Can you start on a rear disc brake caliper for the right rear wheel of small family cars? Garages replace these when they seize. They want a unit that is clean inside and ready to bolt on, sold without pads, hose or cable. Foot brake and handbrake must work the same pads, and it has to take up wear by itself. We expect to sell 40,000 a year. Price matters a lot, though this isn't the bottom of the market.

The car fixes these things. The disc is solid, 245 x 10 mm. Pads are 17 mm thick, 72.6 mm across the plate and 87 mm over the ears; disc plus pads go from 44 mm new to 18 mm worn out. The upright takes two M10 x 1.25 bolts, 82 mm apart and 51.5 mm from the wheel's axis, on a face 20.75 mm inboard of the disc's middle. Leave a 45 mm radius for the hub. The rim's inside radius is 185 mm, and the spokes start 50 mm outboard of the disc's middle. The caliper's radial centreline leans 48° from vertical. The hose has an M12 x 1 banjo bolt and locates on a 4 mm pin 14.5 mm from it. Fluid is DOT 4. The handbrake cable is 3 mm wire with a 10 mm ball, its sheath end fits a 13 mm hole, and it gives up to 800 N over 35 mm.

I need 10 kN of clamp at 100 bar, 10 kN from the handbrake, and 5.5 kN of total pad drag carried without damage. Keep it under 3 kg. It lives in water, salt and brake heat. We machine, press and assemble in house, and have the usual foundries, forges, headers, moulders, spring makers, heat treaters and platers.

## Design

**Twenty-eight millimetres behind the outer pad**

The wheel decides the layout. With new pads the outer pad's back is 22 mm from the disc's middle, so 28 mm remain before the spokes. A fixed caliper needs a cylinder there. Its piston would follow 13 mm of wear and still cover its seal, which takes about 31 mm of piston before any cylinder floor. It doesn't fit. I choose one piston inboard and a housing that slides on two pins and pulls the outer pad in with fingers. These are 24.5 mm thick at the root and 9.5 mm at the tips.

For 10 kN at 100 bar, a 34 mm piston gives only 9.1 kN and a 36 mm one 10.2 kN, which leaves almost nothing for seal friction. I take a 38 mm bore: 1,134 mm² x 10 MPa = 11.3 kN. I size the pressure parts for 120 bar, or 13.6 kN.

The fingers' faces stand 46 mm from the retracted piston, so a new 44 mm stack drops in with 2 mm to spare. A worn stack asks for 28 mm of travel. The piston is 50 mm long, so its full diameter still covers the seal groove at that point, by 2.3 mm.

**The drag goes round the housing**

The pads' ears sit in a separate carrier bolted to the upright, so the pins only guide. I design it for 6.3 kN. That force passes 49.5 mm from the bolts' line: 6.3 kN x 49.5 mm = 312 N·m. Bolt friction holds only part of this, so a tie bar between the lugs carries the rest. It is 9 x 27 mm, with a section modulus of 1,093 mm³. I estimate 178 to 200 MPa while the bolts grip. If both lugs slip, a bar 23 mm high would see up to 370 MPa, beyond the 320 MPa yield of ductile iron; this one sees 370 x (23 / 27)² = 268 MPa. Aluminium yields near 200 MPa and is out.

The housing is the bulky piece, well over 0.15 litre, and in iron it would add more than 0.6 kg and break the mass limit. So it is A356 aluminium in the T6 temper. The barrel wall is 7 mm, which gives 40 MPa of hoop stress at 120 bar; the 5 mm left outside the seal groove sees about 59 MPa.

Aluminium on an iron carrier grows differently: over the 110 mm between pins, 150 K gives 0.2 mm. Two close pins would bind. The guide pin is 9.9 mm in a 10 mm bore; the lock pin is 9.4 mm and runs on a rubber sleeve that takes up the difference. From new to worn pads the housing slides 13 mm. The pins stop 2.75 mm short of their bores' floors when new and keep 30.75 mm of engagement when worn.

**Ten kilonewtons from a cable**

Working the piston straight from the cable through all 26 mm of wear would give a ratio of little over one, about 1 kN. So the cable makes a short stroke and a separate adjuster follows the wear.

A lever with the cable at 46 mm radius turns 40° and uses 31.5 mm of cable. Its shaft lifts 1.4 mm, a lead of 12.6 mm per turn. The cable's line passes about 43.5 mm from the shaft, so 800 N gives 34.8 N·m. For 10 kN plus 0.43 kN from the spring inside the cylinder, the ramp takes 10.4 kN x 12.6 mm / 2π = 21 N·m, the thrust disc about 5, and rolling and the outer spring about 2: 28 N·m in all. If the ramps slid on each other at 11.7 mm radius with a friction of 0.1, they would add 12 N·m and the cable would fall short. So three 7.94 mm balls roll between tracks in the shaft's head and in a keyed disc. Nothing here locks itself; the handbrake's ratchet holds the load.

**Letting the nut spin only when pads wear**

The shaft pushes a keyed rod, the rod a nut, and the nut the piston through a cone. Rod and nut share a four-start thread with 12 mm lead, too steep to lock. Normal piston travel stays within its 0.29 mm of backlash. When pads wear, the thread holds the nut back, the cone opens, and a wave washer pushing through a needle bearing spins the nut forward until the cone seats.

Under parking load the cone must hold. The thread gives back at most 12 / 2π = 1.9 N·mm per newton. The 20° cone holds 0.1 x 13.3 / sin 20° = 3.9.

The room ahead of the nut's O-ring is vented under the piston boot, so high pressure clamps the cone and the housing's stretch isn't mistaken for wear. Four flutes let fluid and air past the cone. A 3.2 mm wire spring holds the rod back with about 360 N, against the washer's 150 N.

**Fluid in, air out**

The M12 x 1 port has 18 mm of thread in a tall boss and reaches the bore through a 2.5 mm hole. The bleed screw sits 48° round, at the bore's top line on the car. Vents in the spring cage's rim lead air out of the ramp chamber. All rubber is EPDM, for DOT 4. The rectangular piston seal is squeezed 15% and flexes into a chamfer, which draws the piston back.

**Making it**

At 40,000 a year, tooling pays. The housing is gravity die cast with 2° of draft, and bored through a 42 mm gap between the fingers. The carrier is sand cast, milled, reamed and zinc plated, with both pad seats cut in one pass. Piston, pins, rod, nut, ramp shaft and bleed screw start as cold-formed blanks. Ramp shaft and disc are case hardened for the balls. Lever and cable bracket are 4 mm steel from progressive dies, carbonitrided and painted. The thrust disc is blanked bronze, the rubber parts and the port plug are moulded, and the springs are coiled or bent. Balls, bush, O-rings, needle bearing, washers, circlips, dowels and fasteners are bought.

Assembly starts with bush, dowels and shaft seals in the housing. Ramp disc, balls and shaft follow through the bore, then rod with thrust disc, spring, cage and circlip. Seal and boot go in, and the piston, already loaded with its nut, screws onto the rod. Carrier, bellows and pins are joined and bolted on. Bracket, lever and return spring come next, then bleed screw, cap and plug.

**Check against the brief**

- Clamp at 100 bar: met, 11.3 kN before seal friction. Finger roots 21.5 mm thick would see up to 210 MPa at their edges at 120 bar, against a yield near 200. At 24.5 mm I estimate 210 x (21.5 / 24.5)² = 162 MPa, and about 135 MPa at 100 bar. The housing depends on its T6 treatment, and its strength is to be tested; fatigue is still to be worked out.
- Handbrake, 10 kN: met on torque, 28 of 34.8 N·m. Whether 1.4 mm of lift covers clearance and stretch is to be tested. At 12 kN it needs about 33 N·m, so there is little beyond that.
- Cable travel: met, 31.5 of 35 mm. The bracket's flange is turned 15° to face the lever's hook, so the cable leaves its eye within 3° of the axis. Unturned, it would leave up to 17° off and wear the sheath end.
- Wear from 44 to 18 mm: met, with about 8.5 mm of adjuster thread still engaged at the end. Driving on past 18 mm could bare the seal and lose the fluid. A 48 mm piston would leave only 0.3 mm before that; the 50 mm one moves the loss to a 15.7 mm stack but doesn't rule it out. That stays open: the piston still needs a stop that holds it before the seal is bared.
- Drag, 5.5 kN: to be tested. Even if both lugs slip, the tie bar's 268 MPa at 6.3 kN stays below the yield of 320. Sharp corners in the disc slot would yield locally, so they have a 2 mm radius, about as much as the disc's edge leaves room for; the test must show that it is enough.
- Mass: met, 2.65 of 3 kg.
- Room: met. Hub radius 50 mm, where 45 is asked; reach in the rim about 170 of 185 mm, at the cable bracket; fingers 46.5 mm outboard with new pads and 49.25 mm at the pins' stop, with the spokes at 50.
- Car's bolts, pads, hose and cable: met by their seats. These are M10 x 1.25 holes 82 mm apart, 73 mm for the pads' plates and 88 mm for their ears, an M12 x 1 port 14.5 mm from its 4 mm pin, a 13 mm eye and an 11 mm seat for the cable's ball.
- Water, salt and heat: to be tested.
- Clean inside, ready to bolt on: it leaves assembled, with its port plugged; how the parts are washed and checked for dirt has still to be laid down.
- Price: not costed.

One compromise remains: the lock pin has 0.6 mm of play and relies on its sleeve. The lever isn't settled. It sees about 240 MPa at 800 N, with an estimated 345 MPa at one corner, too close to its steel's yield of 355. That corner needs a larger radius or a wider strip before release.

design.py (build123d, millimetres) builds the pieces and their assembly, and ends with product, the parts list, where each made piece names the folder of its shop programs. Its other words: bodies: what moves as one, the first standing still; joins: how the copies of a body hold; joints: a tree, each at 0 in the pose drawn; holds_by: the pair that keeps a setting, or hand, or load; flexible: thin and springy; stops: copies that meet at the end of a range; couples: gears, screws, belts and cables; followers: pushed along until they touch; springs: their two ends; order: each copy with the way it comes from, and how far; show: about six seconds of the product at work; stands: false if it is held, hung or bolted down; mounted: what a wall, door or bench holds; comes_out: pulls right out; planet: wheels on a carrier; bends: pressed aside as the other moves; part_of: the larger machine; yearly: how many are made in a year; spec: the ratings, loads, sizes and flows of such a product; lead: screwed in along its way. Part 1 of 2:

FILE: design.py
"""Rear floating brake caliper with a ball-ramp parking brake and a wear adjuster.

Housing and carrier are drawn about the cylinder axis: x toward the lever, z toward the wheel's centre.
Angles about that axis count from straight down toward +y, but the port's from straight up toward -y.
"""
from functools import cache
from math import acos, atan2, cos, degrees, dist, hypot, radians, sin, tan

from build123d import *


AXIS_HEIGHT = 57
LINE_BAR, CABLE_PULL, CLAMP_FORCE, PAD_DRAG = 120, 800, 12000, 6300  # ratings in bar and newtons
NEW_STACK, BARE_STACK = 44, 18  # a 245 x 10 disc between two 17 mm pads, new and worn to the backing plates

# Housing casting
DRAFT, STOCK = 2, 1.5
MOUTH, REAR, BOSS_END = -4, 62, 67
BARREL_R, COLLAR_R, COLLAR_END, BOSS_D, CHEEK_R, CHEEK_FROM = 26, 27, 9.5, 23, 7.5, 20
PIN_Y, PIN_Z = 55, -14
EAR_R, EAR_FRONT, EAR_BACK, EAR_HOLE, EAR_FACE_D, ARM_TOP = 9.5, 14, 27.5, 8.5, 22, -3
FINGER_FACE, FINGER_BACK, FINGER_TIP, FINGER_GAP = -59, -83.5, 17, 42
BRIDGE_HALF, BRIDGE_BOTTOM, WINDOW_Z = 41.5, -57, -49
WHEEL_Z, THROAT_R, ROOT_R, ROOT_CUT = 106, 132.5, 5, 2  # the fingers' root radius starts beyond the pads' ears
THROAT_FRONT, THROAT_BACK = FINGER_FACE + 2.5, MOUTH - 3
CHANNEL_W, CHANNEL_FLOOR, WINDOW_X, WINDOW = 50, -31, -30, (32, 17)
LUG_X, LUG_L, LUG_W, LUG_TOP, LUG_FOOT, LUG_ROOT = 41, 13, 10.5, 40.5, 26.5, 3
WEB_RIDGE = [(EAR_BACK + 1, 42, PIN_Z), (EAR_BACK + 4, 33, 0)]
MARK_AT, MARK_D = (19.5, 47), 8

# Housing bores
BORE, STEP, CHAMBER, FLOOR, MOUTH_FACE_D = 38, 39.7, 33, 56, 56
BOOT_LIP_D = 42
BOOT_GROOVE, SEAL_GROOVE, CLIP_GROOVE = (45, -2.5, -0.5), (44, 1.7, 5.5), (40, STEP - 2.6, STEP - 1)  # diameter, from, to; circlip DIN 472
ROLLBACK, PRESS = 0.5, 0.03
KEYWAY_D, KEYWAY_R = 10, 13.5  # three keyways hold ramp disc and push rod against turning
BUSH_D, BUSH_L, BUSH_LIP_D, GLAND_D, GLAND_L, RECESS_D, RECESS_L = 16, 5, 14.25, 17, 2.6, 19, 2.2
BUSH_END = FLOOR + GLAND_L + BUSH_L  # a lip behind the bush takes the fluid's thrust on the O-ring
SCREW_AT, SCREW_D, SCREW_L, SCREW_DEPTH = (-22, 0), 6, 16, 14
PEG_AT, PEG_D, PEG_L, PEG_DEPTH, PEG_BOSS_R = (22, -5), 6, 24, 9.5, 9.5

# Port: M12 x 1 banjo seat, blind but for its feed hole
PORT_X, PORT_ANGLE, PORT_FACE, PORT_FACE_D, PORT_R = 37, 55, 41.5, 32, 10  # the boss is high enough for 1.5 d of thread
PORT_D, PORT_TAP, PORT_DEPTH, FEED_D, FEED_DEPTH, FEED_OFFSET = 12, 18, 19.5, 2.5, 26, 3.8
PAD_FACE, PAD_R, HOSE_PIN_X, HOSE_PIN_UP = 32, 5.5, 26.5, 10
HOSE_PIN_D, HOSE_PIN_L, HOSE_PIN_DEPTH = 4, 26, 10
PLUG_D, PLUG_HOLE, PLUG_DEPTH = 18, 8.5, 7

# Bleed screw M7 x 1, at the cylinder's highest line as the caliper leans on the car
BLEED_X, BLEED_ANGLE, BLEED_LEAN, BLEED_FACE, BLEED_FACE_D, BLEED_BOSS_R = STEP - 2.5, 48, 15, 17, 18, 7
BLEED_D, BLEED_TAP, BLEED_SEAT, BLEED_DRILL, BLEED_HOLE, BLEED_DEPTH, SEAT_ANGLE = 7, 9.5, 11.5, 6, 2.5, 19, 118
BLEED_TIP = BLEED_SEAT + (BLEED_DRILL - BLEED_HOLE) / 2 / tan(radians(SEAT_ANGLE / 2)) + 0.5
BLEED_L, BLEED_NOSE, BLEED_HEX, BLEED_AF, BLEED_CROSS = 29, 4.5, (16, 20.5), 8, 3.2
NIPPLE_D, NECK_D, NECK = 6.2, 5, (22, 24.5)

# Carrier
CARRIER_DRAFT = 1
BAR_FRONT, BAR_BACK, BAR_LOW, BAR_HIGH, LEG_Y = -35.5, -26.5, 29, 56, 62  # the tie bar carries the drag's moment from lug to lug
MOUNT_Y, MOUNT_Z, MOUNT_R, MOUNT_D, MOUNT_PITCH = 41, 54.5, 10.5, 10, 1.25  # M10 x 1.25 for the wheel upright
MOUNT_TOP, MOUNT_FACE, MOUNT_BAND = MOUNT_Z + MOUNT_R - 0.8, BAR_BACK + 1, 26
SLOT_FROM, SLOT_TO, SLOT_APEX, SLOT_SLOPE, SLOT_R = -53, -39.5, -37.4, 30, 2  # the floors follow the disc's rim
HORN_FRONT, HORN_BACK, HORN_Y, HORN_TOP, TOE_END, GUIDE_BOSS = -67.5, -20.5, 50, 26.5, -82, 8.8
TOE = [(HORN_FRONT, 39, 63.2, 49, 7, -6, -19),  # x, inner side, outer side, ridge, top, shoulder, underside
       (TOE_END + 1, 42, 62.8, 53, -1, -8, -16), (TOE_END, 43.5, 61.5, 53, -2.5, -8.5, -15)]
PAD_Y, LEDGE_Z, LEDGE_Y = 36.5, -11.5, 44  # takes a pad 87 wide
CORNER_R, CORNER_Z, LEDGE_R, KEEL = 10, 25, 2, (53.5, -28, 4)  # radii and keel where the pads' drag passes
KNEE_Z, WAIST_Y = 43, 15  # the legs' knees and the lugs' feet carry the drag round that radius
SEAT_X, SEAT_R = -22.5, 12
SPIGOT_D, SPIGOT_NECK, SPIGOT_L, BEAD_W = 15, 13.5, 5, 2.5
GUIDE_BORE, GUIDE_FLOOR, FLOAT = 10, -64, 12

# Guide pin, and the thinner lock pin whose rubber sleeve takes up errors of pitch and the housing's growth when hot
GUIDE_D, GUIDE_L = GUIDE_BORE - 0.1, EAR_FRONT - GUIDE_FLOOR - FLOAT
GUIDE_AF, GUIDE_HEX, GUIDE_FLANGE_D, GUIDE_FLANGE = 15, 6.5, 19, 2
GUIDE_SHOULDER = GUIDE_L - GUIDE_HEX - GUIDE_FLANGE
GUIDE_COLLAR, GUIDE_NECK, GUIDE_TAP, GUIDE_FLAT = 13, 11.5, 11, 4.6
LOCK_D, SLEEVE_SEAT, SLEEVE_D, SLEEVE_L, FLUTE_D = 9.4, (7.8, 3, 13), GUIDE_BORE + 0.2, 7.6, 2  # the sleeve fills four fifths of its seat
BOLT_D, BOLT_PITCH, BOLT_L, BOLT_AF = 8, 1.25, 22, 13
BELLOWS_L = EAR_FRONT - GUIDE_HEX - GUIDE_FLANGE - SEAT_X

# Ball ramp
LEVER_REST, LEVER_TRAVEL, LIFT = 18, 40, 1.4
RAMP_LEAD = LIFT * 360 / LEVER_TRAVEL
BALL_D, TRACK_D, TRACK_R, BALL_AT, TRACK_SPAN = 7.94, 8, 11.7, 51, (-2, LEVER_TRAVEL / 2)  # 5/16 inch balls
RAMP_D, RAMP_T, RAMP_GAP, RAMP_HOLE, RAMP_LUG = CHAMBER - 0.2, 4.5, 2.5, 14.2, KEYWAY_D - 0.2
DISC_FACE = FLOOR - RAMP_T
SHAFT_FACE = DISC_FACE - RAMP_GAP
HEAD_D, SHAFT_D, SHAFT_END, SEAL_LEAD = 32.6, 13.95, 84, (0.5, 1.5)  # the O-rings' lead-ins, radial and along
TEETH, TOOTH_TIP, TOOTH_ROOT, TOOTH_L, GULLET_D = 12, 11.6, 9.8, 3.7, 3  # four teeth to a track: the shaft has no wrong way round
STUD_BLANK = BOLT_D - 0.65 * BOLT_PITCH
THRUST_D, THRUST_T, THRUST_HOLE, PIP_D, PIP_H = 14, 0.5, 5.3, 5, 3.5  # the pip stays in the shaft's head when the rod is drawn forward

# Push rod, spring and cage
ROD_D, ROD_ROOT, ROD_PITCH, ROD_STARTS, FLANK = 10, 7.8, 3, 4, 15  # stub trapezoidal thread, too steep to lock itself
ROD_TIP, ROD_THREAD, ROD_NECK, ROD_GAP = -3.5, 36.5, 43, 1.3
ROD_BACK = SHAFT_FACE - RAMP_T - THRUST_T
ROD_L, ROD_FLANGE, ROD_LUG = ROD_BACK - ROD_TIP, 2.5, KEYWAY_D - 0.3
CAGE_T, CAGE_H, CAGE_BORE, CAGE_RIM, CAGE_HOLE, CAGE_BEND, CAGE_WINDOW = 1, 22, 23, 37.6, 16, 1.5, 5  # the squeezed circlip clears 26.4
CAGE_VENTS, CAGE_VENT_W, CAGE_VENT_R = 12, 5.5, 14.3  # the rim's teeth are narrower than the circlip's gap, so the cage may lie any way round
COIL_D, COIL_WIRE, COIL_TURNS, COIL_FREE = 22, 3.2, 3, 29.5  # 360 N fitted: it holds the rod back against the wave washer
COIL_FROM = STEP - CAGE_H + CAGE_T
COIL_L = ROD_BACK - ROD_FLANGE - COIL_FROM
ROD_LEAD = ROD_PITCH * ROD_STARTS

# Piston, measured from its face
PISTON_X, PISTON_D, PISTON_L, FACE_D = -13, BORE - 0.06, 50, 35
ADVANCE, LEAD_IN = PISTON_X - FINGER_FACE - BARE_STACK, (0.6, 1.2)  # at full advance the skirt still covers the seal's groove
PISTON_GROOVE, PISTON_CLIP = (32, 5, 7.5), (31.4, 28.3, 29.6)  # diameter, from, to; circlip DIN 472
NOTCH_W, NOTCH_R, NOTCH_DEPTH = 6, 12.5, 2
PISTON_FLOOR, NOSE_BORE, CONE_AT, PISTON_BORE, VENT_D, VENT_AT = 7.5, 16, 16, 30, 1.5, 9.5
CONE_D, CONE_ANGLE = 24, 20  # the cone holds twice the torque that the thread gives back
CONE_END = CONE_AT + (PISTON_BORE - CONE_D) / 2 / tan(radians(CONE_ANGLE))

# Adjusting nut, measured from its nose
NUT_X, NUT_L, NUT_FLOOR, NUT_THREAD, NUT_VENT = -5, 38, 1.5, 12, 24
NOSE_D, NUT_D, SEAT_D, TAIL_D, NUT_SHOULDER, NUT_RELIEF = NOSE_BORE - 0.05, 28, 14.8, 14, 14, 10.5  # the nose fits closely, to back its O-ring
CONE_FLUTES, CONE_FLUTE_D = 4, 5
NUT_CONE = [(d / 2, PISTON_X + CONE_AT - NUT_X + (d - CONE_D) / 2 / tan(radians(CONE_ANGLE))) for d in (CONE_D + 1, NUT_D)]
NUT_CORE, NUT_ROOT, NUT_GAP, NUT_GROOVE = 8, 10.2, 1.35, (13.4, 4, 6)
BACKLASH = ROD_GAP + NUT_GAP + (NUT_ROOT - ROD_ROOT) * tan(radians(FLANK)) - ROD_PITCH
NUT_PHASE = ROD_TIP - NUT_X + ROD_PITCH / 2 + BACKLASH / 2 - 0.04  # the pushing flanks lie together
BEARING_T, SHIM_T = 4, 1
WASHER_AT, WASHER_H = NUT_SHOULDER + BEARING_T, 1.4
NUT_TAIL = [(NUT_D / 2, NUT_SHOULDER), (SEAT_D / 2, NUT_SHOULDER), (SEAT_D / 2, WASHER_AT + 1), (TAIL_D / 2, WASHER_AT + 2), (TAIL_D / 2, NUT_L), (0, NUT_L)]

# Lever and bracket
PLATE, BEND_R = 4, 4
LEVER_BACK, HUB_R = 75.5, 15.5
ARM, HOOK, CRANK_AT, CABLE_X, CABLE_R = (-10, 16), (-9, 1), 30, 51, 46  # edges of arm and hook
CURL, NIPPLE_SEAT = 270, 11  # a slot 4 wide for a 3 mm cable, and a seat for its 10 mm ball
WING_AT, WING_HOLE, TOOTH_PLAY = (13, 20.2), 5, (0.1, 0.02)
BRACKET_ANGLE, FLANGE_OUT, FLANGE_FROM = -19, 43, 40
EYE_TURN = 15  # the flange is turned about its eye to face the lever's hook
EYE_AT, EYE_H, EYE_R, EYE_D, EYE_SEAT, EYE_SEAT_DEPTH = 57.5, 17.5, 11.5, 13, 20, 0.3
ANCHOR_AT, ANCHOR_D = (17.5, 27.5), 6

# Return spring
WIRE, SPRING_R, SPRING_PITCH, SPRING_TURNS, HOOK_R = 3, 13, 3.5, 3, 3.5
SHORT_LEG, LONG_LEG, SPRING_ROLL, PRELOAD = 35, 66, -12.5, 40


def axial(x, y=0, z=0, angle=0, way=1):
    """A plane across the cylinder's axis that looks to the rear (1) or to the disc (-1)."""
    return Plane((x, y, z), x_dir=(0, sin(radians(angle)), -cos(radians(angle))), z_dir=(way, 0, 0))


def lean(height):
    return height * tan(radians(DRAFT))


def both_sides(half):
    return [*half, *((-y, *rest) for y, *rest in reversed(half))]


PORT = Plane((PORT_X, 0, 0), x_dir=(1, 0, 0), z_dir=Vector(0, 0, 1).rotate(Axis.X, PORT_ANGLE)).offset(PORT_FACE)
PAD = Plane(PORT.location * Pos(HOSE_PIN_X - PORT_X, HOSE_PIN_UP, PAD_FACE - PORT_FACE))
BLEED = Plane(axial(BLEED_X, angle=BLEED_ANGLE).location * Pos(BORE / 2, 0, 0) * Rot(Y=90 - BLEED_LEAN)).offset(BLEED_FACE)
LEVER = axial(LEVER_BACK, angle=LEVER_REST + 90, way=-1)
BRACKET = axial(REAR + PLATE, angle=BRACKET_ANGLE, way=-1)
TURNED = Pos(EYE_AT, FLANGE_OUT) * Rot(Z=-EYE_TURN) * Pos(-EYE_AT, -FLANGE_OUT)
DISC = axial(DISC_FACE, angle=LEVER_REST + 2 * BALL_AT - 120, way=-1)
KEYWAYS = [tuple(Vector(0, 0, KEYWAY_R).rotate(Axis.X, a))[1:] for a in (0, 120, 240)]
SIDES = (-PIN_Y, PIN_Y)
WHEEL = Axis((0, 0, WHEEL_Z), (1, 0, 0))


def blended(corners):
    """An outline from its corners (u, v) or (u, v, radius)."""
    with BuildSketch() as outline:
        Polygon(*(corner[:2] for corner in corners), align=None)
        for u, v, radius in (corner for corner in corners if len(corner) == 3):
            fillet(outline.vertices().sort_by_distance((u, v, 0))[0], radius)
    return outline.sketch


def turned(profile, blend=0):
    """A body of revolution about z from its corners (radius, z) or (radius, z, blend); one blend may serve for all."""
    with BuildPart() as body:
        with BuildSketch(Plane.XZ):
            add(blended([(*corner, blend) if blend and corner[0] else corner for corner in profile]))
        revolve(axis=Axis.Z)
    return body.part


def ring(d, start, end, bore=0):
    return turned([(bore / 2, start), (d / 2, start), (d / 2, end), (bore / 2, end)])


def pad_outline(plane, r, drop, corner=1.5):
    """Round above its centre, square below."""
    with BuildSketch(plane) as outline:
        Circle(r)
        Rectangle(2 * r, drop, align=(Align.CENTER, Align.MAX))
        split(bisect_by=Plane.XZ.offset(drop), keep=Keep.BOTTOM)
        fillet(outline.vertices().group_by(Axis.Y)[0], corner)
    return outline.sketch


def layered(rows, ruled=True):
    """A loft through rounded rectangles (z, x from, x to, half width, corner radius)."""
    with BuildPart() as body:
        for z, x0, x1, half, corner in rows:
            with BuildSketch(Plane.XY.offset(z)), Locations(((x0 + x1) / 2, 0)):
                RectangleRounded(x1 - x0, 2 * half, corner)
        loft(ruled=ruled)
    return body.part


def gap_outline():
    return blended(both_sides([(FINGER_GAP / 2 - lean(FINGER_GAP / 2), -FINGER_GAP / 2, 19), (FINGER_GAP / 2 + lean(30), 30)]))


def bridge():
    """The bridge and its two fingers; boring tools and piston pass between them."""
    with BuildPart() as body:
        add(layered([(BRIDGE_BOTTOM, -59, 3, 28, 7), (-54, -69, 9, 33, 9), (-47, -76, 15, 37.5, 10), (-35, -81.5, 22, BRIDGE_HALF - 1, 10),
                     (PIN_Z, FINGER_BACK, 26, BRIDGE_HALF, 10)]))
        add(layered([(PIN_Z, FINGER_BACK, -46, BRIDGE_HALF, 10), (-12, -82.5, -50, 35.5, 5), (FINGER_TIP, -68.5, -50, 28.5, 3)]))
        with BuildSketch(Plane.YZ.offset(-45)):
            add(gap_outline())
        extrude(amount=-45, mode=Mode.SUBTRACT)
        fillet([e for e in body.edges(Select.NEW) if e.center().X < FINGER_FACE - 3 and e.center().Z < FINGER_TIP - 1], 2)
        fillet(body.edges().group_by(Axis.Z)[-1], 1)
        flare = [(z, WINDOW_X - WINDOW[0] / 2 - dx, WINDOW_X + WINDOW[0] / 2 + dx, WINDOW[1] / 2 + dy, 5) for z, dx, dy in ((BRIDGE_BOTTOM, 2, 8), (WINDOW_Z, 0.5, 0.5))]
        add(layered(flare), mode=Mode.SUBTRACT)
    return body.part


def pad_blend():
    """The hose pin's pad runs into the cylinder with a broad radius."""
    with BuildPart() as body:
        add(axial(0) * ring(2 * BARREL_R - 0.2, COLLAR_END, LUG_X))
        add(PAD * ring(2 * PAD_R - 0.4, -16, -0.5))
        fillet(body.edges(Select.NEW), 5)
    return body.part


def peg_boss():
    """Round below the stop peg and drafted up to the parting; its front runs into the bleed screw's boss."""
    y, z = PEG_AT
    with BuildPart() as boss:
        with BuildSketch(Plane.YZ.offset(BLEED_X)):
            add(blended([(y - PEG_BOSS_R, 0), (y + PEG_BOSS_R + lean(-z), 0), (y + PEG_BOSS_R - lean(PEG_BOSS_R), z - PEG_BOSS_R, PEG_BOSS_R),
                         (y - PEG_BOSS_R, z - PEG_BOSS_R)]))
        extrude(amount=REAR + STOCK - BLEED_X)
        draft(boss.faces().sort_by(Axis.X)[-1], Plane.XY, -DRAFT)
    return boss.part


def barrel():
    """The cylinder with its collar and bosses; two cheeks take the bracket screw and the stop peg."""
    cheek = -SCREW_AT[0]
    slope = acos((BARREL_R - CHEEK_R) / cheek)
    flank = [(BARREL_R * cos(slope), BARREL_R * sin(slope)), (cheek + CHEEK_R * cos(slope), CHEEK_R * sin(slope))]
    with BuildPart() as body:
        with BuildSketch(Plane.YZ.offset(CHEEK_FROM)):
            with BuildLine():
                Line(*flank)
                mirror(about=Plane.XZ)
                ThreePointArc(flank[1], (cheek + CHEEK_R, 0), (flank[1][0], -flank[1][1]))
                mirror(about=Plane.YZ)
                for start in (0, 180):
                    CenterArc((0, 0), BARREL_R, start + degrees(slope), 180 - 2 * degrees(slope))
            make_face()
        extrude(amount=REAR + STOCK - CHEEK_FROM)
        fillet(body.edges().group_by(Axis.X)[-1], 5.5)
        # clamping lug, port and hose pin pad, each blended into the cylinder
        lug = layered([(22, LUG_X - 8.5, LUG_X + 8.5, LUG_W / 2 + lean(LUG_TOP - 22), 2), (LUG_TOP, LUG_X - 8, LUG_X + 8, LUG_W / 2, 1.5)])
        for boss, blend in ((lug, 3), (PORT * ring(2 * PORT_R - 0.6, BARREL_R / 2 - PORT_FACE, -0.5), 3)):
            add(boss)
            fillet(body.edges(Select.NEW), blend)
        fillet(body.edges().group_by(Axis.Z)[-1], 1)
        add(axial(0) * turned([(0, MOUTH - 4), (COLLAR_R, MOUTH - 4), (COLLAR_R, COLLAR_END), (BARREL_R, COLLAR_END + 2.5), (BARREL_R, CHEEK_FROM), (0, CHEEK_FROM)]))
        add(axial(0) * turned([(0, REAR), (BOSS_D, REAR), (BOSS_D - 0.2, REAR + STOCK + 0.1), (BOSS_D / 2 + 2, REAR + STOCK + 1, 2), (BOSS_D / 2 + 1, BOSS_END + 1),
                               (0, BOSS_END + STOCK)]))
        loft([pad_outline(PORT.offset(1), PORT_R, PORT_R - 1), pad_outline(Plane((PORT_X, -3, 0)), PORT_R + 1.5, 29.5),
              pad_outline(Plane((PORT_X, -3, -18)), PORT_R, 14)], ruled=True)
        loft([pad_outline(PAD, PAD_R, PAD_R + 1), pad_outline(Plane((HOSE_PIN_X - 4, 8, ARM_TOP - 1)), PAD_R + 2.5, 42)])
        add(pad_blend())
        for plane, radius in ((BLEED.offset(1), BLEED_BOSS_R), (Plane((PORT_X + 2, 18.8, 0), z_dir=(0, 0, -1)), 14)):
            with BuildSketch(plane):
                Circle(radius)
        loft()
        add(BLEED * ring(2 * BLEED_BOSS_R - 0.6, -14, 0.5))
        add(peg_boss())
    return body.part


def arms():
    """The two arms and their round ears, drafted up and down from the pins' plane."""
    def row(z, half, edge=0):
        inset = lean(abs(z - PIN_Z)) + edge
        return z, EAR_FRONT - STOCK + inset, EAR_BACK + 1 - inset, half, 2

    def quarter(height):
        return [row(PIN_Z + height * sin(radians(a)), PIN_Y + EAR_R * cos(radians(a)) - lean(a / 6)) for a in (0, 20, 40, 60)]

    with BuildPart() as body:
        top, under = quarter(EAR_R + 1), quarter(-EAR_R)
        add(layered(top, ruled=False))
        add(layered(under, ruled=False))
        add(layered([top[-1], row(ARM_TOP - 0.6, PIN_Y + 1, 0.3), row(ARM_TOP, PIN_Y - 3, 1.2)]))
        add(layered([under[-1], row(PIN_Z - EAR_R, PIN_Y + 1, 0.3), row(-27, 26, 1.2)]))
    return body.part


def throat_section(low):
    return blended([(THROAT_FRONT, low), (THROAT_BACK, low, ROOT_R), (THROAT_BACK + lean(60), low + 60), (THROAT_FRONT - lean(60), low + 60)])


@cache
def throat():
    """The room for disc and pads: an arc about the wheel's centre, a channel and a window."""
    with BuildPart() as room:
        with BuildSketch(Plane.XZ):
            add(throat_section(WHEEL_Z - THROAT_R))
        revolve(axis=WHEEL)
        for x0, half, z in ((THROAT_FRONT + 1, CHANNEL_W / 2, CHANNEL_FLOOR), (-44, CHANNEL_W / 2 - 2, CHANNEL_FLOOR - 2)):
            add(layered([(z, x0 + 1, THROAT_BACK - 2, half - 1, 3), (z + 2, x0, THROAT_BACK - 1, half, 4),
                         (PIN_Z, x0 - 0.5, THROAT_BACK - 0.5, half + 0.5, 4.5)]))
            fillet(room.edges().group_by(Axis.Z)[0], 2)
        with BuildSketch(Plane.XY.offset(WINDOW_Z)), Locations((WINDOW_X, 0)):
            RectangleRounded(*WINDOW, 5)
        extrude(amount=25, taper=-DRAFT)
    return room.part

@cache
def housing_casting():
    with BuildPart() as body:
        add(bridge())
        # the keel and the flanks that carry the bridge into the cylinder
        add(layered([(-45, 0, 13, 16, 5), (-37, 0, 26, 20, 7), (-24, 0, 37, 23, 9), (-4, 0, 41, 25, 9)]))
        add(layered([(ARM_TOP - 0.5, -3, 26, 31, 12), (-1.5, -3, 26, 28, 9), (2, -3, 26, 26.4, 6), (7, -3, 26, 24.5, 4)], ruled=False))
        add(barrel())
        add(arms())
        # gussets from the arms to the bridge, and webs behind them that carry the parting line up to the axis
        gusset = [(-9, BRIDGE_HALF, PIN_Z), (15, BRIDGE_HALF, PIN_Z), (15, BRIDGE_HALF - 0.5, ARM_TOP - 1.5), (0, 30, ARM_TOP - 1.5),
                  (15, 35.5, ARM_TOP), (0, 28, ARM_TOP), (-7, 22, ARM_TOP)]
        web = [*WEB_RIDGE, (24, 28, -24), (CHEEK_FROM - 2, 30, ARM_TOP + 1), *((EAR_BACK - 0.5, y, z) for _, y, z in WEB_RIDGE)]
        for corners in (gusset, web):
            ConvexPolyhedron([(x, side * y, z) for x, y, z in corners for side in (-1, 1)])
        add(throat(), mode=Mode.SUBTRACT)
        with Locations(*((MARK_AT[0], side * MARK_AT[1], ARM_TOP) for side in (-1, 1)), ((MOUTH + COLLAR_END) / 2, 0, COLLAR_R - 0.2),
                       (MARK_AT[0], 0, BARREL_R - 0.2)):
            Cylinder(MARK_D / 2, 0.6, mode=Mode.SUBTRACT)  # ejector marks
    return body.part


def cylinder_bore():
    """From the mouth to the dust seal's recess; the seal flexes into a chamfer and draws the piston back."""
    with BuildPart() as bore:
        for cut in ((MOUTH_FACE_D, MOUTH - 5, MOUTH), (BOOT_LIP_D, MOUTH, BOOT_GROOVE[2]), BOOT_GROOVE, SEAL_GROOVE, (BORE, MOUTH, STEP), CLIP_GROOVE,
                    (CHAMBER, STEP, FLOOR), (GLAND_D, FLOOR, FLOOR + GLAND_L), (BUSH_D, FLOOR, BUSH_END), (BUSH_LIP_D, FLOOR, BOSS_END),
                    (RECESS_D, BOSS_END - RECESS_L, BOSS_END)):
            add(ring(*cut))
        add(Pos(Z=SEAL_GROOVE[1]) * turned([(BORE / 2 - 1, 0), (BORE / 2 - 1, -1 - ROLLBACK), (BORE / 2 + ROLLBACK, 0)]))
    return bore.part


def make_housing():
    with BuildPart() as housing:
        add(housing_casting())
        # finger faces with their root radius
        with BuildSketch(Plane.XZ), Locations((FINGER_FACE + ROOT_R, WHEEL_Z - THROAT_R - ROOT_CUT + 30)):
            SlotOverall(60, 2 * ROOT_R, rotation=90)
        revolve(axis=WHEEL, mode=Mode.SUBTRACT)
        # flanks of the clamping lug
        with BuildSketch(Plane.XZ), Locations(*((LUG_X + side * (LUG_L / 2 + 5), LUG_FOOT + 10) for side in (-1, 1))):
            RectangleRounded(10, 20, LUG_ROOT)
        extrude(amount=10, both=True, mode=Mode.SUBTRACT)
        # rear face, shaft boss, port face, bleed face and ears
        faces = [axial(0) * ring(70, REAR, BOSS_END, BOSS_D), axial(BOSS_END) * ring(70, 0, 3), PORT * ring(PORT_FACE_D, 0, 3), BLEED * ring(BLEED_FACE_D, 0, 3)]
        ear = [(EAR_FACE_D, EAR_FRONT - 3, EAR_FRONT), (EAR_HOLE, EAR_FRONT, EAR_BACK), (EAR_FACE_D, EAR_BACK, EAR_BACK + 3)]
        add(faces + [axial(0, y, PIN_Z) * ring(*cut) for y in SIDES for cut in ear], mode=Mode.SUBTRACT)
        add(axial(0) * cylinder_bore(), mode=Mode.SUBTRACT)
        holes = [(PORT, PORT_D, PORT_TAP), (PORT, PORT_D - 1, PORT_DEPTH), (Plane(PORT.location * Pos(FEED_OFFSET)), FEED_D, FEED_DEPTH),
                 (PAD, HOSE_PIN_D - PRESS, HOSE_PIN_DEPTH + 0.5),
                 (BLEED, BLEED_D, BLEED_TAP), (BLEED, BLEED_HOLE, BLEED_DEPTH), (axial(REAR, *PEG_AT), PEG_D - PRESS, PEG_DEPTH + 0.5),
                 (axial(REAR, *SCREW_AT), SCREW_D, SCREW_DEPTH), (axial(REAR, *SCREW_AT), SCREW_D - 1, SCREW_DEPTH + 2),
                 *((axial(STEP, *place, way=-1), KEYWAY_D, FLOOR - STEP) for place in KEYWAYS)]
        add([plane * ring(d, -depth, 0.5) for plane, d, depth in holes], mode=Mode.SUBTRACT)
        point = BLEED_DRILL / 2 / tan(radians(SEAT_ANGLE / 2))
        add(BLEED * turned([(0, 0), (0, -BLEED_SEAT - point), (BLEED_DRILL / 2, -BLEED_SEAT), (BLEED_DRILL / 2, 0)]), mode=Mode.SUBTRACT)
    return housing.part


def haunch():
    """The inner horn's top runs up into both faces of the tie bar, round the corner that carries the pads' drag."""
    thick, thin = (SLOT_TO - 4, HORN_BACK - 0.3), (BAR_FRONT + 0.3, BAR_BACK - 0.3)
    corners = [(thick, HORN_Y - 1, 18), (thick, HORN_Y + 5, HORN_TOP - 2), (thick, HORN_Y + 2, BAR_LOW + 2), (thick, PAD_Y - 8, BAR_LOW + 2), (thick, PAD_Y - 8, HORN_TOP - 2),
               (thin, HORN_Y + 1, 17.5), (thin, HORN_Y + 6, HORN_TOP - 2), (thin, HORN_Y + 5, KNEE_Z), (thin, HORN_Y + 1, BAR_HIGH - 4),
               (thin, PAD_Y - 16, BAR_HIGH - 4), (thin, 2, BAR_LOW + 4), (thin, 2, HORN_TOP - 2)]
    with BuildPart() as body:
        ConvexPolyhedron([(x, -y, z) for ends, y, z in corners for x in ends])
        for way in (-1, 1):
            with BuildSketch(Plane((BAR_BACK, 0, 0), x_dir=(0, way, 0), z_dir=(way, 0, 0))):
                RectangleRounded(2 * PAD_Y - 3.6, 2 * BAR_LOW + 0.4, CORNER_R - 1.3)
            extrude(amount=20, taper=-CARRIER_DRAFT, mode=Mode.SUBTRACT)
    return body.part


@cache
def carrier_casting():
    """Parted at the tie bar's back and drafted both ways along x."""
    outward = Plane((BAR_BACK, 0, 0), x_dir=(0, -1, 0), z_dir=(-1, 0, 0))
    inside, under, leg = PAD_Y - 2.5, LEDGE_Z - 2.5, MOUNT_Y + MOUNT_R
    horn = [(HORN_Y, HORN_TOP), (inside, HORN_TOP), (inside, 20), (PAD_Y + 1.5, 16), (PAD_Y + 1.5, 10), (inside, 6), (inside, under)]
    with BuildPart() as body:
        # tie bar, legs and mounting lugs
        with BuildSketch(outward):
            add(blended(both_sides([(PAD_Y - 2, BAR_LOW, CORNER_R - 1.5), (PAD_Y - 2, 20), (PAD_Y + 3, 17), (PAD_Y + 3, -2), (LEG_Y + 1.5, -2), (LEG_Y, KNEE_Z, 12),
                                    (leg, MOUNT_Z - 2, 3), (leg, MOUNT_Z + MOUNT_R, MOUNT_R),
                                    (MOUNT_Y - 6, MOUNT_Z + MOUNT_R, MOUNT_R), (WAIST_Y, BAR_HIGH, 18)])))
        extrude(amount=BAR_BACK - BAR_FRONT, taper=CARRIER_DRAFT)
        fillet([e for e in body.edges().group_by(Axis.X)[0] if e.center().Z > 0], 1)
        with BuildPart() as arm:
            # one section runs through both pad horns and the pin boss
            with BuildSketch(outward) as arm_section:
                add(blended([(*horn[0], 3), *horn[1:], (LEDGE_Y - 3, under - 1, 2.5), KEEL,
                             (PIN_Y + GUIDE_BOSS, PIN_Z - 2.5, 6), (PIN_Y + GUIDE_BOSS, -1, 3), (HORN_Y + 1, 8.5, 6)]))
            extrude(amount=BAR_BACK - HORN_FRONT + 3.5, taper=CARRIER_DRAFT)
            mirror(extrude(arm_section.sketch, SEAT_X - BAR_BACK - 0.2, taper=CARRIER_DRAFT, mode=Mode.PRIVATE), outward)
            with BuildSketch(Plane.XZ):
                add(blended([(HORN_FRONT, 30), (HORN_FRONT - 10, 30), (HORN_FRONT - 10, -3), (HORN_FRONT - 1, 8, 10)]))
            extrude(amount=70, mode=Mode.SUBTRACT)
            for x, inner, outer, ridge, top, side, low in TOE:
                with BuildSketch(outward.offset(BAR_BACK - x)):
                    add(blended([(inner, side, 3), (PIN_Y - 3, low, 3), (outer - 2, low, 3), (outer, side, 3), (ridge, top, 5)]))
            loft(ruled=True)
            # the inner horn's back, the lug's two pads, and the collar for the bellows
            for back, corners in ((HORN_BACK, [(HORN_Y + 3, HORN_TOP, 5), *horn[1:4], (*horn[4], 2), (LEG_Y - 0.5, 10, 3), (LEG_Y - 0.5, 20, 5)]),
                                  (SEAT_X - 0.2, [(HORN_Y - 3, 16), (HORN_Y - 3, -3), (LEG_Y + 1, -3), (LEG_Y - 1, 16)])):
                with BuildSketch(Plane.YZ.offset(BAR_BACK)):
                    add(blended([(-y, *rest) for y, *rest in corners]))
                extrude(amount=back - BAR_BACK, taper=CARRIER_DRAFT)
            add(axial(0, -MOUNT_Y, MOUNT_Z) * turned([(0, SLOT_TO - STOCK), (MOUNT_R - 1, SLOT_TO - STOCK), (MOUNT_R - 0.4, BAR_FRONT + 1), (MOUNT_R - 0.4, BAR_BACK),
                                                      (MOUNT_R - 1.5, MOUNT_FACE + STOCK), (0, MOUNT_FACE + STOCK)]))
            end = SEAT_X + SPIGOT_L + STOCK
            add(axial(0, -PIN_Y, PIN_Z) * turned([(0, BAR_BACK - 6), (GUIDE_BOSS - 1, BAR_BACK - 6), (SEAT_R, BAR_BACK), (SEAT_R - 0.5, SEAT_X + STOCK),
                                                  (SPIGOT_D / 2 + 2, SEAT_X + STOCK), (SPIGOT_D / 2 + STOCK, end), (0, end)]))
            add(haunch())
        mirror(arm.part, Plane.XZ)
    return body.part


def disc_slot():
    """Open to the wheel's centre, with a radius along both sides of its floors."""
    with BuildPart() as slot:
        with BuildSketch(Plane.YZ.offset(SLOT_FROM)):
            Polygon((0, SLOT_APEX), *both_sides([((WHEEL_Z - SLOT_APEX) / tan(radians(SLOT_SLOPE)), WHEEL_Z)]), align=None)
        extrude(amount=SLOT_TO - SLOT_FROM)
        fillet(slot.edges().group_by(Axis.Z)[1], SLOT_R)
    return slot.part


def make_carrier():
    with BuildPart() as carrier:
        add(carrier_casting())
        add(disc_slot(), mode=Mode.SUBTRACT)  # disc slot and lug fronts in one plane
        split(bisect_by=Plane.XY.offset(MOUNT_TOP), keep=Keep.BOTTOM)  # flats where the gates were
        with BuildSketch(Plane.YZ):  # one seat for both pads: ledges, and abutments whose radius arches into the tie bar above the lands
            add(blended(both_sides([(LEDGE_Y, -30), (LEDGE_Y, LEDGE_Z, LEDGE_R), (PAD_Y, LEDGE_Z), (PAD_Y, CORNER_Z)])))
            with Locations(*((side * (PAD_Y - CORNER_R), CORNER_Z) for side in (-1, 1))):
                Circle(CORNER_R)
        extrude(amount=TOE_END, mode=Mode.SUBTRACT)
        with BuildSketch(Plane.YZ.offset(MOUNT_FACE)), Locations((0, MOUNT_Z)):  # faces for the upright
            Rectangle(2 * LEG_Y, MOUNT_BAND)
        extrude(amount=2 * STOCK, mode=Mode.SUBTRACT)
        end = SEAT_X + SPIGOT_L
        for side in (-1, 1):
            for cut in ((SPIGOT_D + 20, SEAT_X, 0, SPIGOT_D), (SPIGOT_D + 1, end, 0), (SPIGOT_D + 1, SEAT_X, SEAT_X + BEAD_W, SPIGOT_NECK), (GUIDE_BORE, GUIDE_FLOOR, end)):
                add(axial(0, side * PIN_Y, PIN_Z) * ring(*cut), mode=Mode.SUBTRACT)
            with Locations(axial(SLOT_TO, side * MOUNT_Y, MOUNT_Z, way=-1)):
                CounterSinkHole(MOUNT_D / 2, MOUNT_D / 2 + 1, 20, 90)
    return carrier.part


def slide_pin(d):
    collar = GUIDE_SHOULDER - 2 * BEAD_W
    with BuildPart() as pin:
        add(turned([(0, 0), (d / 2 - 1, 0), (d / 2, 1), (d / 2, collar - 3), (GUIDE_COLLAR / 2, collar), (GUIDE_COLLAR / 2, collar + BEAD_W),
                    (GUIDE_NECK / 2, collar + BEAD_W), (GUIDE_NECK / 2, GUIDE_SHOULDER), (GUIDE_FLANGE_D / 2, GUIDE_SHOULDER),
                    (GUIDE_FLANGE_D / 2, GUIDE_L - GUIDE_HEX), (0, GUIDE_L - GUIDE_HEX)]))
        with BuildSketch(Plane.XY.offset(GUIDE_L)):
            RegularPolygon(GUIDE_AF / 2, 6, major_radius=False)
        extrude(amount=-GUIDE_HEX)
        with Locations((0, 0, GUIDE_L)):
            Hole(BOLT_D / 2, GUIDE_TAP)
            Hole(3.4, GUIDE_TAP + 2)
    return pin.part


def make_guide_pin():
    with BuildPart() as pin:
        add(slide_pin(GUIDE_D))
        with Locations((GUIDE_FLAT, 0, 0)):  # the flat lets air and grease out of the blind bore
            Box(1, GUIDE_D, GUIDE_SHOULDER - 2 * BEAD_W - 3, align=(Align.MIN, Align.CENTER, Align.MIN), mode=Mode.SUBTRACT)
    return pin.part


def make_lock_pin():
    with BuildPart() as pin:
        add(slide_pin(LOCK_D))
        add(ring(GUIDE_BORE, *SLEEVE_SEAT[1:], bore=SLEEVE_SEAT[0]), mode=Mode.SUBTRACT)
    return pin.part


def make_pin_sleeve():
    bore, start, end = SLEEVE_SEAT[0] / 2 - 0.1, SLEEVE_SEAT[1] + 0.2, SLEEVE_SEAT[1] + 0.2 + SLEEVE_L
    with BuildPart() as sleeve:
        add(turned([(bore, start), (LOCK_D / 2, start), (SLEEVE_D / 2, start + 1), (SLEEVE_D / 2, end), (bore, end)]))
        with PolarLocations(SLEEVE_D / 2 + FLUTE_D / 4, 6):  # flutes let air and grease out of the blind bore
            Cylinder(FLUTE_D / 2, 2 * GUIDE_L, mode=Mode.SUBTRACT)
    return sleeve.part


def make_bellows():
    cuff, wall, bead, grip = 9.6, 1.4, BEAD_W - 0.1, 0.4
    outside = [(cuff, 0, 1.5), (cuff, 5.5, 1.5), (8, 6.5, 0.5), (11.3, 10.3, 1)]
    inside = [(cuff - wall, bead, 0.5), (cuff - wall, 4.7, 0.5), (6.2, 6.3, 1), (9.6, 10.3, 0.5)]

    def far_end(corners):
        return [(r, BELLOWS_L - z, *blend) for r, z, *blend in reversed(corners)]

    def lip(d):
        return [(d / 2 - grip, 0, 0.5), (d / 2 - grip, bead, 0.5)]

    bore = [*lip(SPIGOT_NECK), *inside, (6.4, BELLOWS_L / 2, 1.5), *far_end(lip(GUIDE_NECK) + inside)]
    return turned([*outside, (8.1, BELLOWS_L / 2, 0.5), *far_end(outside), *reversed(bore)])


def make_piston():
    r = PISTON_D / 2
    with BuildPart() as piston:
        add(turned([(0, 0), (FACE_D / 2 - 0.5, 0), (FACE_D / 2, 0.5), (FACE_D / 2, PISTON_GROOVE[2]), (r - 0.5, PISTON_GROOVE[2]), (r, PISTON_GROOVE[2] + 0.5),
                    (r, PISTON_L - LEAD_IN[1]), (r - LEAD_IN[0], PISTON_L), (PISTON_BORE / 2, PISTON_L), (PISTON_BORE / 2, CONE_END),
                    (CONE_D / 2, CONE_AT), (NOSE_BORE / 2 + SEAL_LEAD[0], CONE_AT), (NOSE_BORE / 2, CONE_AT - SEAL_LEAD[1]),
                    (NOSE_BORE / 2, PISTON_FLOOR), (0, PISTON_FLOOR)]))
        add(ring(BORE, *PISTON_GROOVE[1:], bore=PISTON_GROOVE[0]), mode=Mode.SUBTRACT)
        add(ring(*PISTON_CLIP), mode=Mode.SUBTRACT)
        with BuildSketch(), PolarLocations(NOTCH_R + NOTCH_W, 2):  # notches for the wind-back tool
            SlotOverall(2 * NOTCH_W, NOTCH_W)
        extrude(amount=NOTCH_DEPTH, mode=Mode.SUBTRACT)
        with Locations(Plane((r, 0, VENT_AT), z_dir=(1, 0, 0))):
            Hole(VENT_D / 2, r)
    return piston.part


def make_piston_seal():
    return ring(SEAL_GROOVE[0], 0, 2.7, bore=BORE - 1.1)


def make_boot():
    """From the mouth face: a bead in the housing, two folds that unroll with the piston, and a bead stretched into its groove."""
    seat, neck, rim, wall, pitch = BOOT_GROOVE[0] / 2 + 0.2, BOOT_LIP_D / 2, 26.5, 0.85, 1.9
    g0, g1 = (x - MOUTH for x in BOOT_GROOVE[1:])
    p0, p1 = (PISTON_X + z - MOUTH for z in PISTON_GROOVE[1:])
    bore, bead, front, valley = PISTON_GROOVE[0] / 2 - 0.6, 18.4, -7, -2.4

    def folds(inset, blend):
        a, b, c, d = rim - inset, rim - pitch - wall + inset, rim - 2 * pitch - inset, rim - 3 * pitch - wall + inset
        crest, low = front + inset, valley + inset
        return [(a, -inset, 0.4), (a, crest, blend), (b, crest, blend), (b, low, 0.4), (c, low, 0.4), (c, crest, blend), (d, crest, blend), (d, low - 0.3, 0.4)]

    return turned([(neck - 1.5, g1), (seat, g1, 0.4), (seat, g0, 0.4), (neck, g0), (neck, 0), *folds(0, 1.2), (bead, valley - 0.3), (bead, p0, 0.4),
                   (bore, p0, 0.4), (bore, p1, 0.4), (bead, p1), *reversed(folds(wall, 0.4)), (neck - 1, -wall, 0.4)])


def make_dust_seal():
    """Its foot is tight in the boss and on the shaft; its lip flares out to the lever."""
    foot, lip, inside = RECESS_D / 2 + 0.2, LEVER_BACK - PLATE - BOSS_END + 0.2, SHAFT_D / 2 - 0.35
    return turned([(inside, -RECESS_L), (foot, -RECESS_L), (foot, 0), (BOSS_D / 2, 0), (HUB_R - 0.5, lip), (HUB_R - 1.7, lip), (BOSS_D / 2 - 0.6, 1), (foot - 1.5, 1),
                   (foot - 1.5, -0.8), (inside, -0.8)])


def track_point(angle):
    """A ball's centre when it has rolled so many degrees up its track."""
    return Vector(TRACK_R, 0, RAMP_GAP / 2 + RAMP_LEAD * angle / 360).rotate(Axis.Z, BALL_AT + angle)


@cache
def track():
    with BuildPart() as groove:
        with BuildLine():
            path = ThreePointArc(*(track_point(a) for a in (TRACK_SPAN[0], sum(TRACK_SPAN) / 2, TRACK_SPAN[1])))
        ends = [Plane(path @ t, x_dir=path.normal(), z_dir=(path % t) * way) for t, way in ((0, -1), (1, 1))]
        with BuildSketch(ends[0]):
            Circle(TRACK_D / 2)
        sweep(path=path)
        with Locations(*ends):
            Sphere(TRACK_D / 2, 0, 90, align=(Align.CENTER, Align.CENTER, Align.MIN))
    return groove.part


def disc_outline():
    """Three lugs lie in the housing's keyways."""
    with BuildSketch() as outline:
        Circle(RAMP_D / 2)
        with PolarLocations(KEYWAY_R, 3, 60):
            Circle(RAMP_LUG / 2)
    return outline.sketch


def make_ramp_disc():
    with BuildPart() as disc:
        extrude(disc_outline(), -RAMP_T)
        Hole(RAMP_HOLE / 2)
        with PolarLocations(0, 3):
            add(track(), mode=Mode.SUBTRACT)
    return disc.part


def serration(tip_play=0, flank_play=0):
    """The teeth between ramp shaft and lever."""
    with BuildSketch() as teeth:
        Circle(TOOTH_TIP / 2 + tip_play)
        with PolarLocations((TOOTH_ROOT + GULLET_D) / 2, TEETH):
            Circle(GULLET_D / 2 - flank_play, mode=Mode.SUBTRACT)
    return teeth.sketch

def make_ramp_shaft():
    shoulder, end = LEVER_BACK - PLATE - SHAFT_FACE, SHAFT_END - SHAFT_FACE
    run_out = shoulder + TOOTH_L + BOLT_PITCH
    with BuildPart() as shaft:
        add(turned([(0, PIP_H - RAMP_T), (THRUST_HOLE / 2, PIP_H - RAMP_T, 0.5), (THRUST_HOLE / 2, -RAMP_T), (HEAD_D / 2, -RAMP_T), (HEAD_D / 2, 0),
                    (SHAFT_D / 2, 0, 0.8), (SHAFT_D / 2, shoulder - SEAL_LEAD[1]), (SHAFT_D / 2 - SEAL_LEAD[0], shoulder),
                    (STUD_BLANK / 2, shoulder), (STUD_BLANK / 2, run_out), (BOLT_D / 2, run_out), (BOLT_D / 2, end), (0, end)]))
        with BuildSketch(Plane.XY.offset(shoulder)):
            add(serration())
        extrude(amount=TOOTH_L)
        with PolarLocations(0, 3):
            add(track(), mode=Mode.SUBTRACT)
    return shaft.part


def make_thrust_disc():
    return ring(THRUST_D, 0, THRUST_T, bore=THRUST_HOLE)


def thread_grooves(root, crest, gap, phase, start, end):
    """Single turns of the adjuster's grooves, gap wide at the root, that cover start to end; one crosses +x at z = phase."""
    beyond = crest + (crest - root) * 0.2
    wide = gap + abs(beyond - root) * tan(radians(FLANK))
    with BuildPart() as groove:
        with BuildLine() as path:
            Helix(ROD_LEAD, ROD_LEAD, root / 2)
        with BuildSketch(Plane.XZ):
            Polygon((root / 2, -gap / 2), (beyond / 2, -wide / 2), (beyond / 2, wide / 2), (root / 2, gap / 2), align=None)
        sweep(path=path.line, is_frenet=True)
    places = (phase + k * ROD_PITCH for k in range(-ROD_STARTS, 14))
    return [Pos(Z=z) * groove.part for z in places if start - ROD_LEAD - 1 < z < end + 1]


def rod_flange():
    """Three lugs that slide in the housing's keyways."""
    with BuildSketch() as outline:
        RegularPolygon(KEYWAY_R, 3, rotation=60)
        offset(amount=ROD_LUG / 2)
    return outline.sketch


def make_push_rod():
    neck = ROD_ROOT / 2 - 0.1
    with BuildPart() as rod:
        add(turned([(0, 0), (neck, 0), (ROD_D / 2, 1), (ROD_D / 2, ROD_THREAD), (0, ROD_THREAD)]))
        for turn in thread_grooves(ROD_ROOT, ROD_D, ROD_GAP, 0, 0, ROD_THREAD):
            add(turn, mode=Mode.SUBTRACT)
        add(turned([(0, ROD_THREAD), (neck, ROD_THREAD), (neck, ROD_NECK), (ROD_D / 2, ROD_NECK), (ROD_D / 2, ROD_L), (PIP_D / 2, ROD_L),
                    (PIP_D / 2, ROD_L + PIP_H), (0, ROD_L + PIP_H)]))
        with BuildSketch(Plane.XY.offset(ROD_L)):
            add(rod_flange())
        extrude(amount=-ROD_FLANGE)
    return rod.part


CAGE_INSIDE = [(CAGE_BORE / 2, 0, CAGE_BEND + CAGE_T), (CAGE_BORE / 2, CAGE_H - CAGE_T, CAGE_BEND)]
CAGE_OUTSIDE = [(CAGE_BORE / 2 + CAGE_T, CAGE_H, CAGE_BEND + CAGE_T), (CAGE_BORE / 2 + CAGE_T, CAGE_T, CAGE_BEND)]


def make_spring_cage():
    with BuildPart() as cage:
        add(turned([(CAGE_RIM / 2, 0), *CAGE_INSIDE, (CAGE_HOLE / 2, CAGE_H - CAGE_T), (CAGE_HOLE / 2, CAGE_H), *CAGE_OUTSIDE, (CAGE_RIM / 2, CAGE_T)]))
        with Locations(Plane((0, 0, CAGE_H / 2), z_dir=(1, 0, 0))):  # fluid and air pass through two windows
            Hole(CAGE_WINDOW / 2)
        with BuildSketch(), PolarLocations(CAGE_VENT_R + CAGE_VENT_W, CAGE_VENTS):  # air leaves the ramp chamber's crown through the rim
            SlotOverall(2 * CAGE_VENT_W, CAGE_VENT_W)
        extrude(amount=CAGE_T, mode=Mode.SUBTRACT)
    return cage.part


def make_pressure_spring():
    inside = COIL_D / 2 - COIL_WIRE
    return turned([(inside, 0), (COIL_D / 2, 0, 1.3), (COIL_D / 2, COIL_L), (inside, COIL_L)])


def make_adjusting_nut():
    with BuildPart() as nut:
        add(turned([(0, 0), (NOSE_D / 2 - 0.5, 0), (NOSE_D / 2, 1), (NOSE_D / 2, NUT_CONE[0][1]), *NUT_CONE, *NUT_TAIL]))
        with BuildSketch(), PolarLocations(NUT_D / 2, CONE_FLUTES):  # fluid and air pass the shut cone, so that only the O-ring seals
            Circle(CONE_FLUTE_D / 2)
        extrude(amount=NUT_SHOULDER, mode=Mode.SUBTRACT)
        add(ring(NUT_D, *NUT_GROOVE[1:], bore=NUT_GROOVE[0]), mode=Mode.SUBTRACT)
        add(ring(NUT_RELIEF, NUT_FLOOR, NUT_L - NUT_THREAD), mode=Mode.SUBTRACT)
        with Locations((0, 0, NUT_L)):
            Hole(NUT_CORE / 2, NUT_THREAD)
        for turn in thread_grooves(NUT_ROOT, NUT_CORE, NUT_GAP, NUT_PHASE, NUT_L - NUT_THREAD, NUT_L):
            add(turn, mode=Mode.SUBTRACT)
        for way in ((1, 0, 0), (0, 1, 0)):  # air leaves the room behind the thread
            with Locations(Plane((0, 0, NUT_VENT), z_dir=way)):
                Hole(VENT_D / 2)
    return nut.part


def wing_radius():
    """The wing's flank just touches the stop peg."""
    peg = LEVER.to_local_coords(Vector(LEVER_BACK, *PEG_AT))
    return peg.cross(Vector(WING_AT).normalized()).length - PEG_D / 2


def lever_plate():
    """The lever's flat part: hub, wing, and the arm up to its first bend."""
    with BuildSketch() as plate:
        Circle(HUB_R)
        with Locations((ARM[0], 0)):
            Rectangle(ARM[1] - ARM[0], CRANK_AT, align=Align.MIN)
        SlotCenterPoint(Vector(WING_AT) / 2, WING_AT, 2 * wing_radius())
        fillet(plate.vertices().sort_by_distance((ARM[1], CRANK_AT - 4, 0))[0], 3)
    return plate.sketch


def lever_course():
    """The strip's middle line: first bend, the leg with its second bend, and the hook."""
    mid = BEND_R + PLATE / 2
    leg = LEVER_BACK - CABLE_X - mid
    with BuildLine(Plane.YZ) as crank:
        JernArc((CRANK_AT, PLATE / 2), (1, 0), mid, 90)
    with BuildLine(Plane.YZ) as taper:
        Line((CRANK_AT + mid, PLATE / 2 + mid), (CRANK_AT + mid, leg - mid))
        JernArc((CRANK_AT + mid, leg - mid), (0, 1), mid, -90)
    with BuildLine(Plane.YZ) as hook:
        Line((CRANK_AT + 2 * mid, leg), (CABLE_R, leg))
        JernArc((CABLE_R, leg), (1, 0), mid, CURL)
    return crank.wire(), taper.wire(), hook.wire()


def make_lever():
    def section(path, t, edges):
        return Plane(path @ t + Vector(sum(edges) / 2, 0, 0), x_dir=(1, 0, 0), z_dir=path % t) * Face.make_rect(edges[1] - edges[0], PLATE)

    crank, taper, hook = lever_course()
    with BuildPart() as lever:
        extrude(lever_plate(), PLATE)
        sweep(section(crank, 0, ARM), crank)
        sweep([section(taper, 0, ARM), section(taper, 1, HOOK)], taper, multisection=True)
        sweep(section(hook, 0, HOOK), hook)
        for x, way in zip(HOOK, (-1, 1)):  # a flared mouth for the cable, and the ball's seat
            with Locations(Plane((x, CABLE_R, LEVER_BACK - CABLE_X), z_dir=(way, 0, 0))):
                CounterSinkHole(BEND_R - 0.5, NIPPLE_SEAT / 2, PLATE, 90)
        with BuildSketch():
            add(serration(*TOOTH_PLAY))
            with Locations(WING_AT):
                Circle(WING_HOLE / 2)
        extrude(amount=PLATE, mode=Mode.SUBTRACT)
    return lever.part


def bracket_plate():
    """The bracket's flat part; its fork bears on the shaft boss."""
    edge = FLANGE_OUT - PLATE - BEND_R
    bend = [tuple((TURNED * Pos(x, edge)).position)[:2] for x in (EYE_AT + EYE_R, FLANGE_FROM)]
    with BuildSketch() as plate:
        Polygon(*bend, (13, edge), (-4, 23), (-4, 0), (8, -7), (21, -7), (20, 12.5), (26, 16), (35, 13), (42, 13), (44, 22), (64, 22), align=None)
        fillet([v for v in plate.vertices() if v.X < 30 or v.Y < 30], 4)  # all but the bend's ends
        Circle(BOSS_D / 2 + 0.1, mode=Mode.SUBTRACT)
    return plate.sketch


def bracket_flange():
    """The flange beyond the bend, with y measured from the plate's back."""
    root = PLATE + BEND_R
    with BuildSketch() as flange:
        with BuildLine():
            rim = CenterArc((EYE_AT, EYE_H), EYE_R, 0, 180 + degrees(atan2(EYE_H - root, EYE_AT - FLANGE_FROM) - acos(EYE_R / hypot(EYE_H - root, EYE_AT - FLANGE_FROM))))
            Polyline(rim @ 1, (FLANGE_FROM, root), (EYE_AT + EYE_R, root), rim @ 0)
        make_face()
    return flange.sketch


def bracket_holes():
    return [(tuple(BRACKET.to_local_coords(Vector(REAR, *SCREW_AT)))[:2], SCREW_D + 0.6), (ANCHOR_AT, ANCHOR_D)]


def bracket_eye():
    """The bend and its flange with the cable's eye, before they are turned."""
    edge = FLANGE_OUT - PLATE - BEND_R
    with BuildPart() as eye:
        with BuildSketch(Plane.XZ.offset(-edge)), Locations((FLANGE_FROM, 0)):
            Rectangle(EYE_AT + EYE_R - FLANGE_FROM, PLATE, align=Align.MIN)
        revolve(axis=Axis((0, edge, PLATE + BEND_R), (1, 0, 0)), revolution_arc=90)
        with BuildSketch(Plane.XZ.offset(-FLANGE_OUT)):
            add(bracket_flange())
        extrude(amount=PLATE)
        with Locations(Plane((EYE_AT, FLANGE_OUT, EYE_H), z_dir=(0, 1, 0))):  # seat for the cable's sheath
            CounterBoreHole(EYE_D / 2, EYE_SEAT / 2, EYE_SEAT_DEPTH, PLATE)
    return eye.part


def make_bracket():
    with BuildPart() as bracket:
        extrude(bracket_plate(), PLATE)
        add(TURNED * bracket_eye())
        for at, d in bracket_holes():
            with Locations(at):
                Hole(d / 2)
    return bracket.part


def coil_point(turn, onward=0):
    return Vector(SPRING_R, onward, SPRING_PITCH * turn / 360).rotate(Axis.Z, turn)


def spring_course():
    """The wire's corners from the bracket to the coil, the coil's plane and angle, and the corners on to the lever."""
    anchor, wing = BRACKET.from_local_coords((*ANCHOR_AT, PLATE / 2)), LEVER.from_local_coords((*WING_AT, PLATE / 2))
    spread = Vector(0, wing.Y - anchor.Y, wing.Z - anchor.Z).normalized()
    anchor, wing = anchor - spread * (ANCHOR_D - WIRE) / 2, wing + spread * (WING_HOLE - WIRE) / 2
    through = Vector(PLATE / 2 + WIRE - 0.5, 0, 0)
    start, end = anchor + through, wing + through * 1.5

    def ends(turn):
        return coil_point(0, -SHORT_LEG), coil_point(turn, LONG_LEG)

    def frame(a, b, up):
        return Plane(a, x_dir=b - a, z_dir=(b - a).cross(up)).location

    turn = min((360 * SPRING_TURNS + k / 10 for k in range(600, 1800)), key=lambda t: abs(dist(*map(tuple, ends(t))) - (end - start).length))
    coil = Plane(frame(start, end, Vector(1, 0, 0)) * Rot(X=SPRING_ROLL) * frame(*ends(turn), Vector(0, 0, 1)).inverse())
    first, last = (coil.from_local_coords(coil_point(a)) for a in (0, turn))
    return [anchor - through + BRACKET.x_dir * 10, anchor - through, start, first], coil, turn, [last, end, wing - through, wing - through + spread * 7]


def make_return_spring():
    before, coil, turn, after = spring_course()
    with BuildPart() as spring:
        with BuildLine() as course:
            short = FilletPolyline(*before, radius=HOOK_R)
            long = FilletPolyline(*after, radius=HOOK_R)
            Spline([coil.from_local_coords(coil_point(turn * k / 60)) for k in range(61)], tangents=(short % 1, long % 0), tangent_scalars=(1, 1))
        path = course.wire()
        with BuildSketch(path ^ 0):
            Circle(WIRE / 2)
        sweep(path=path)
    return spring.part
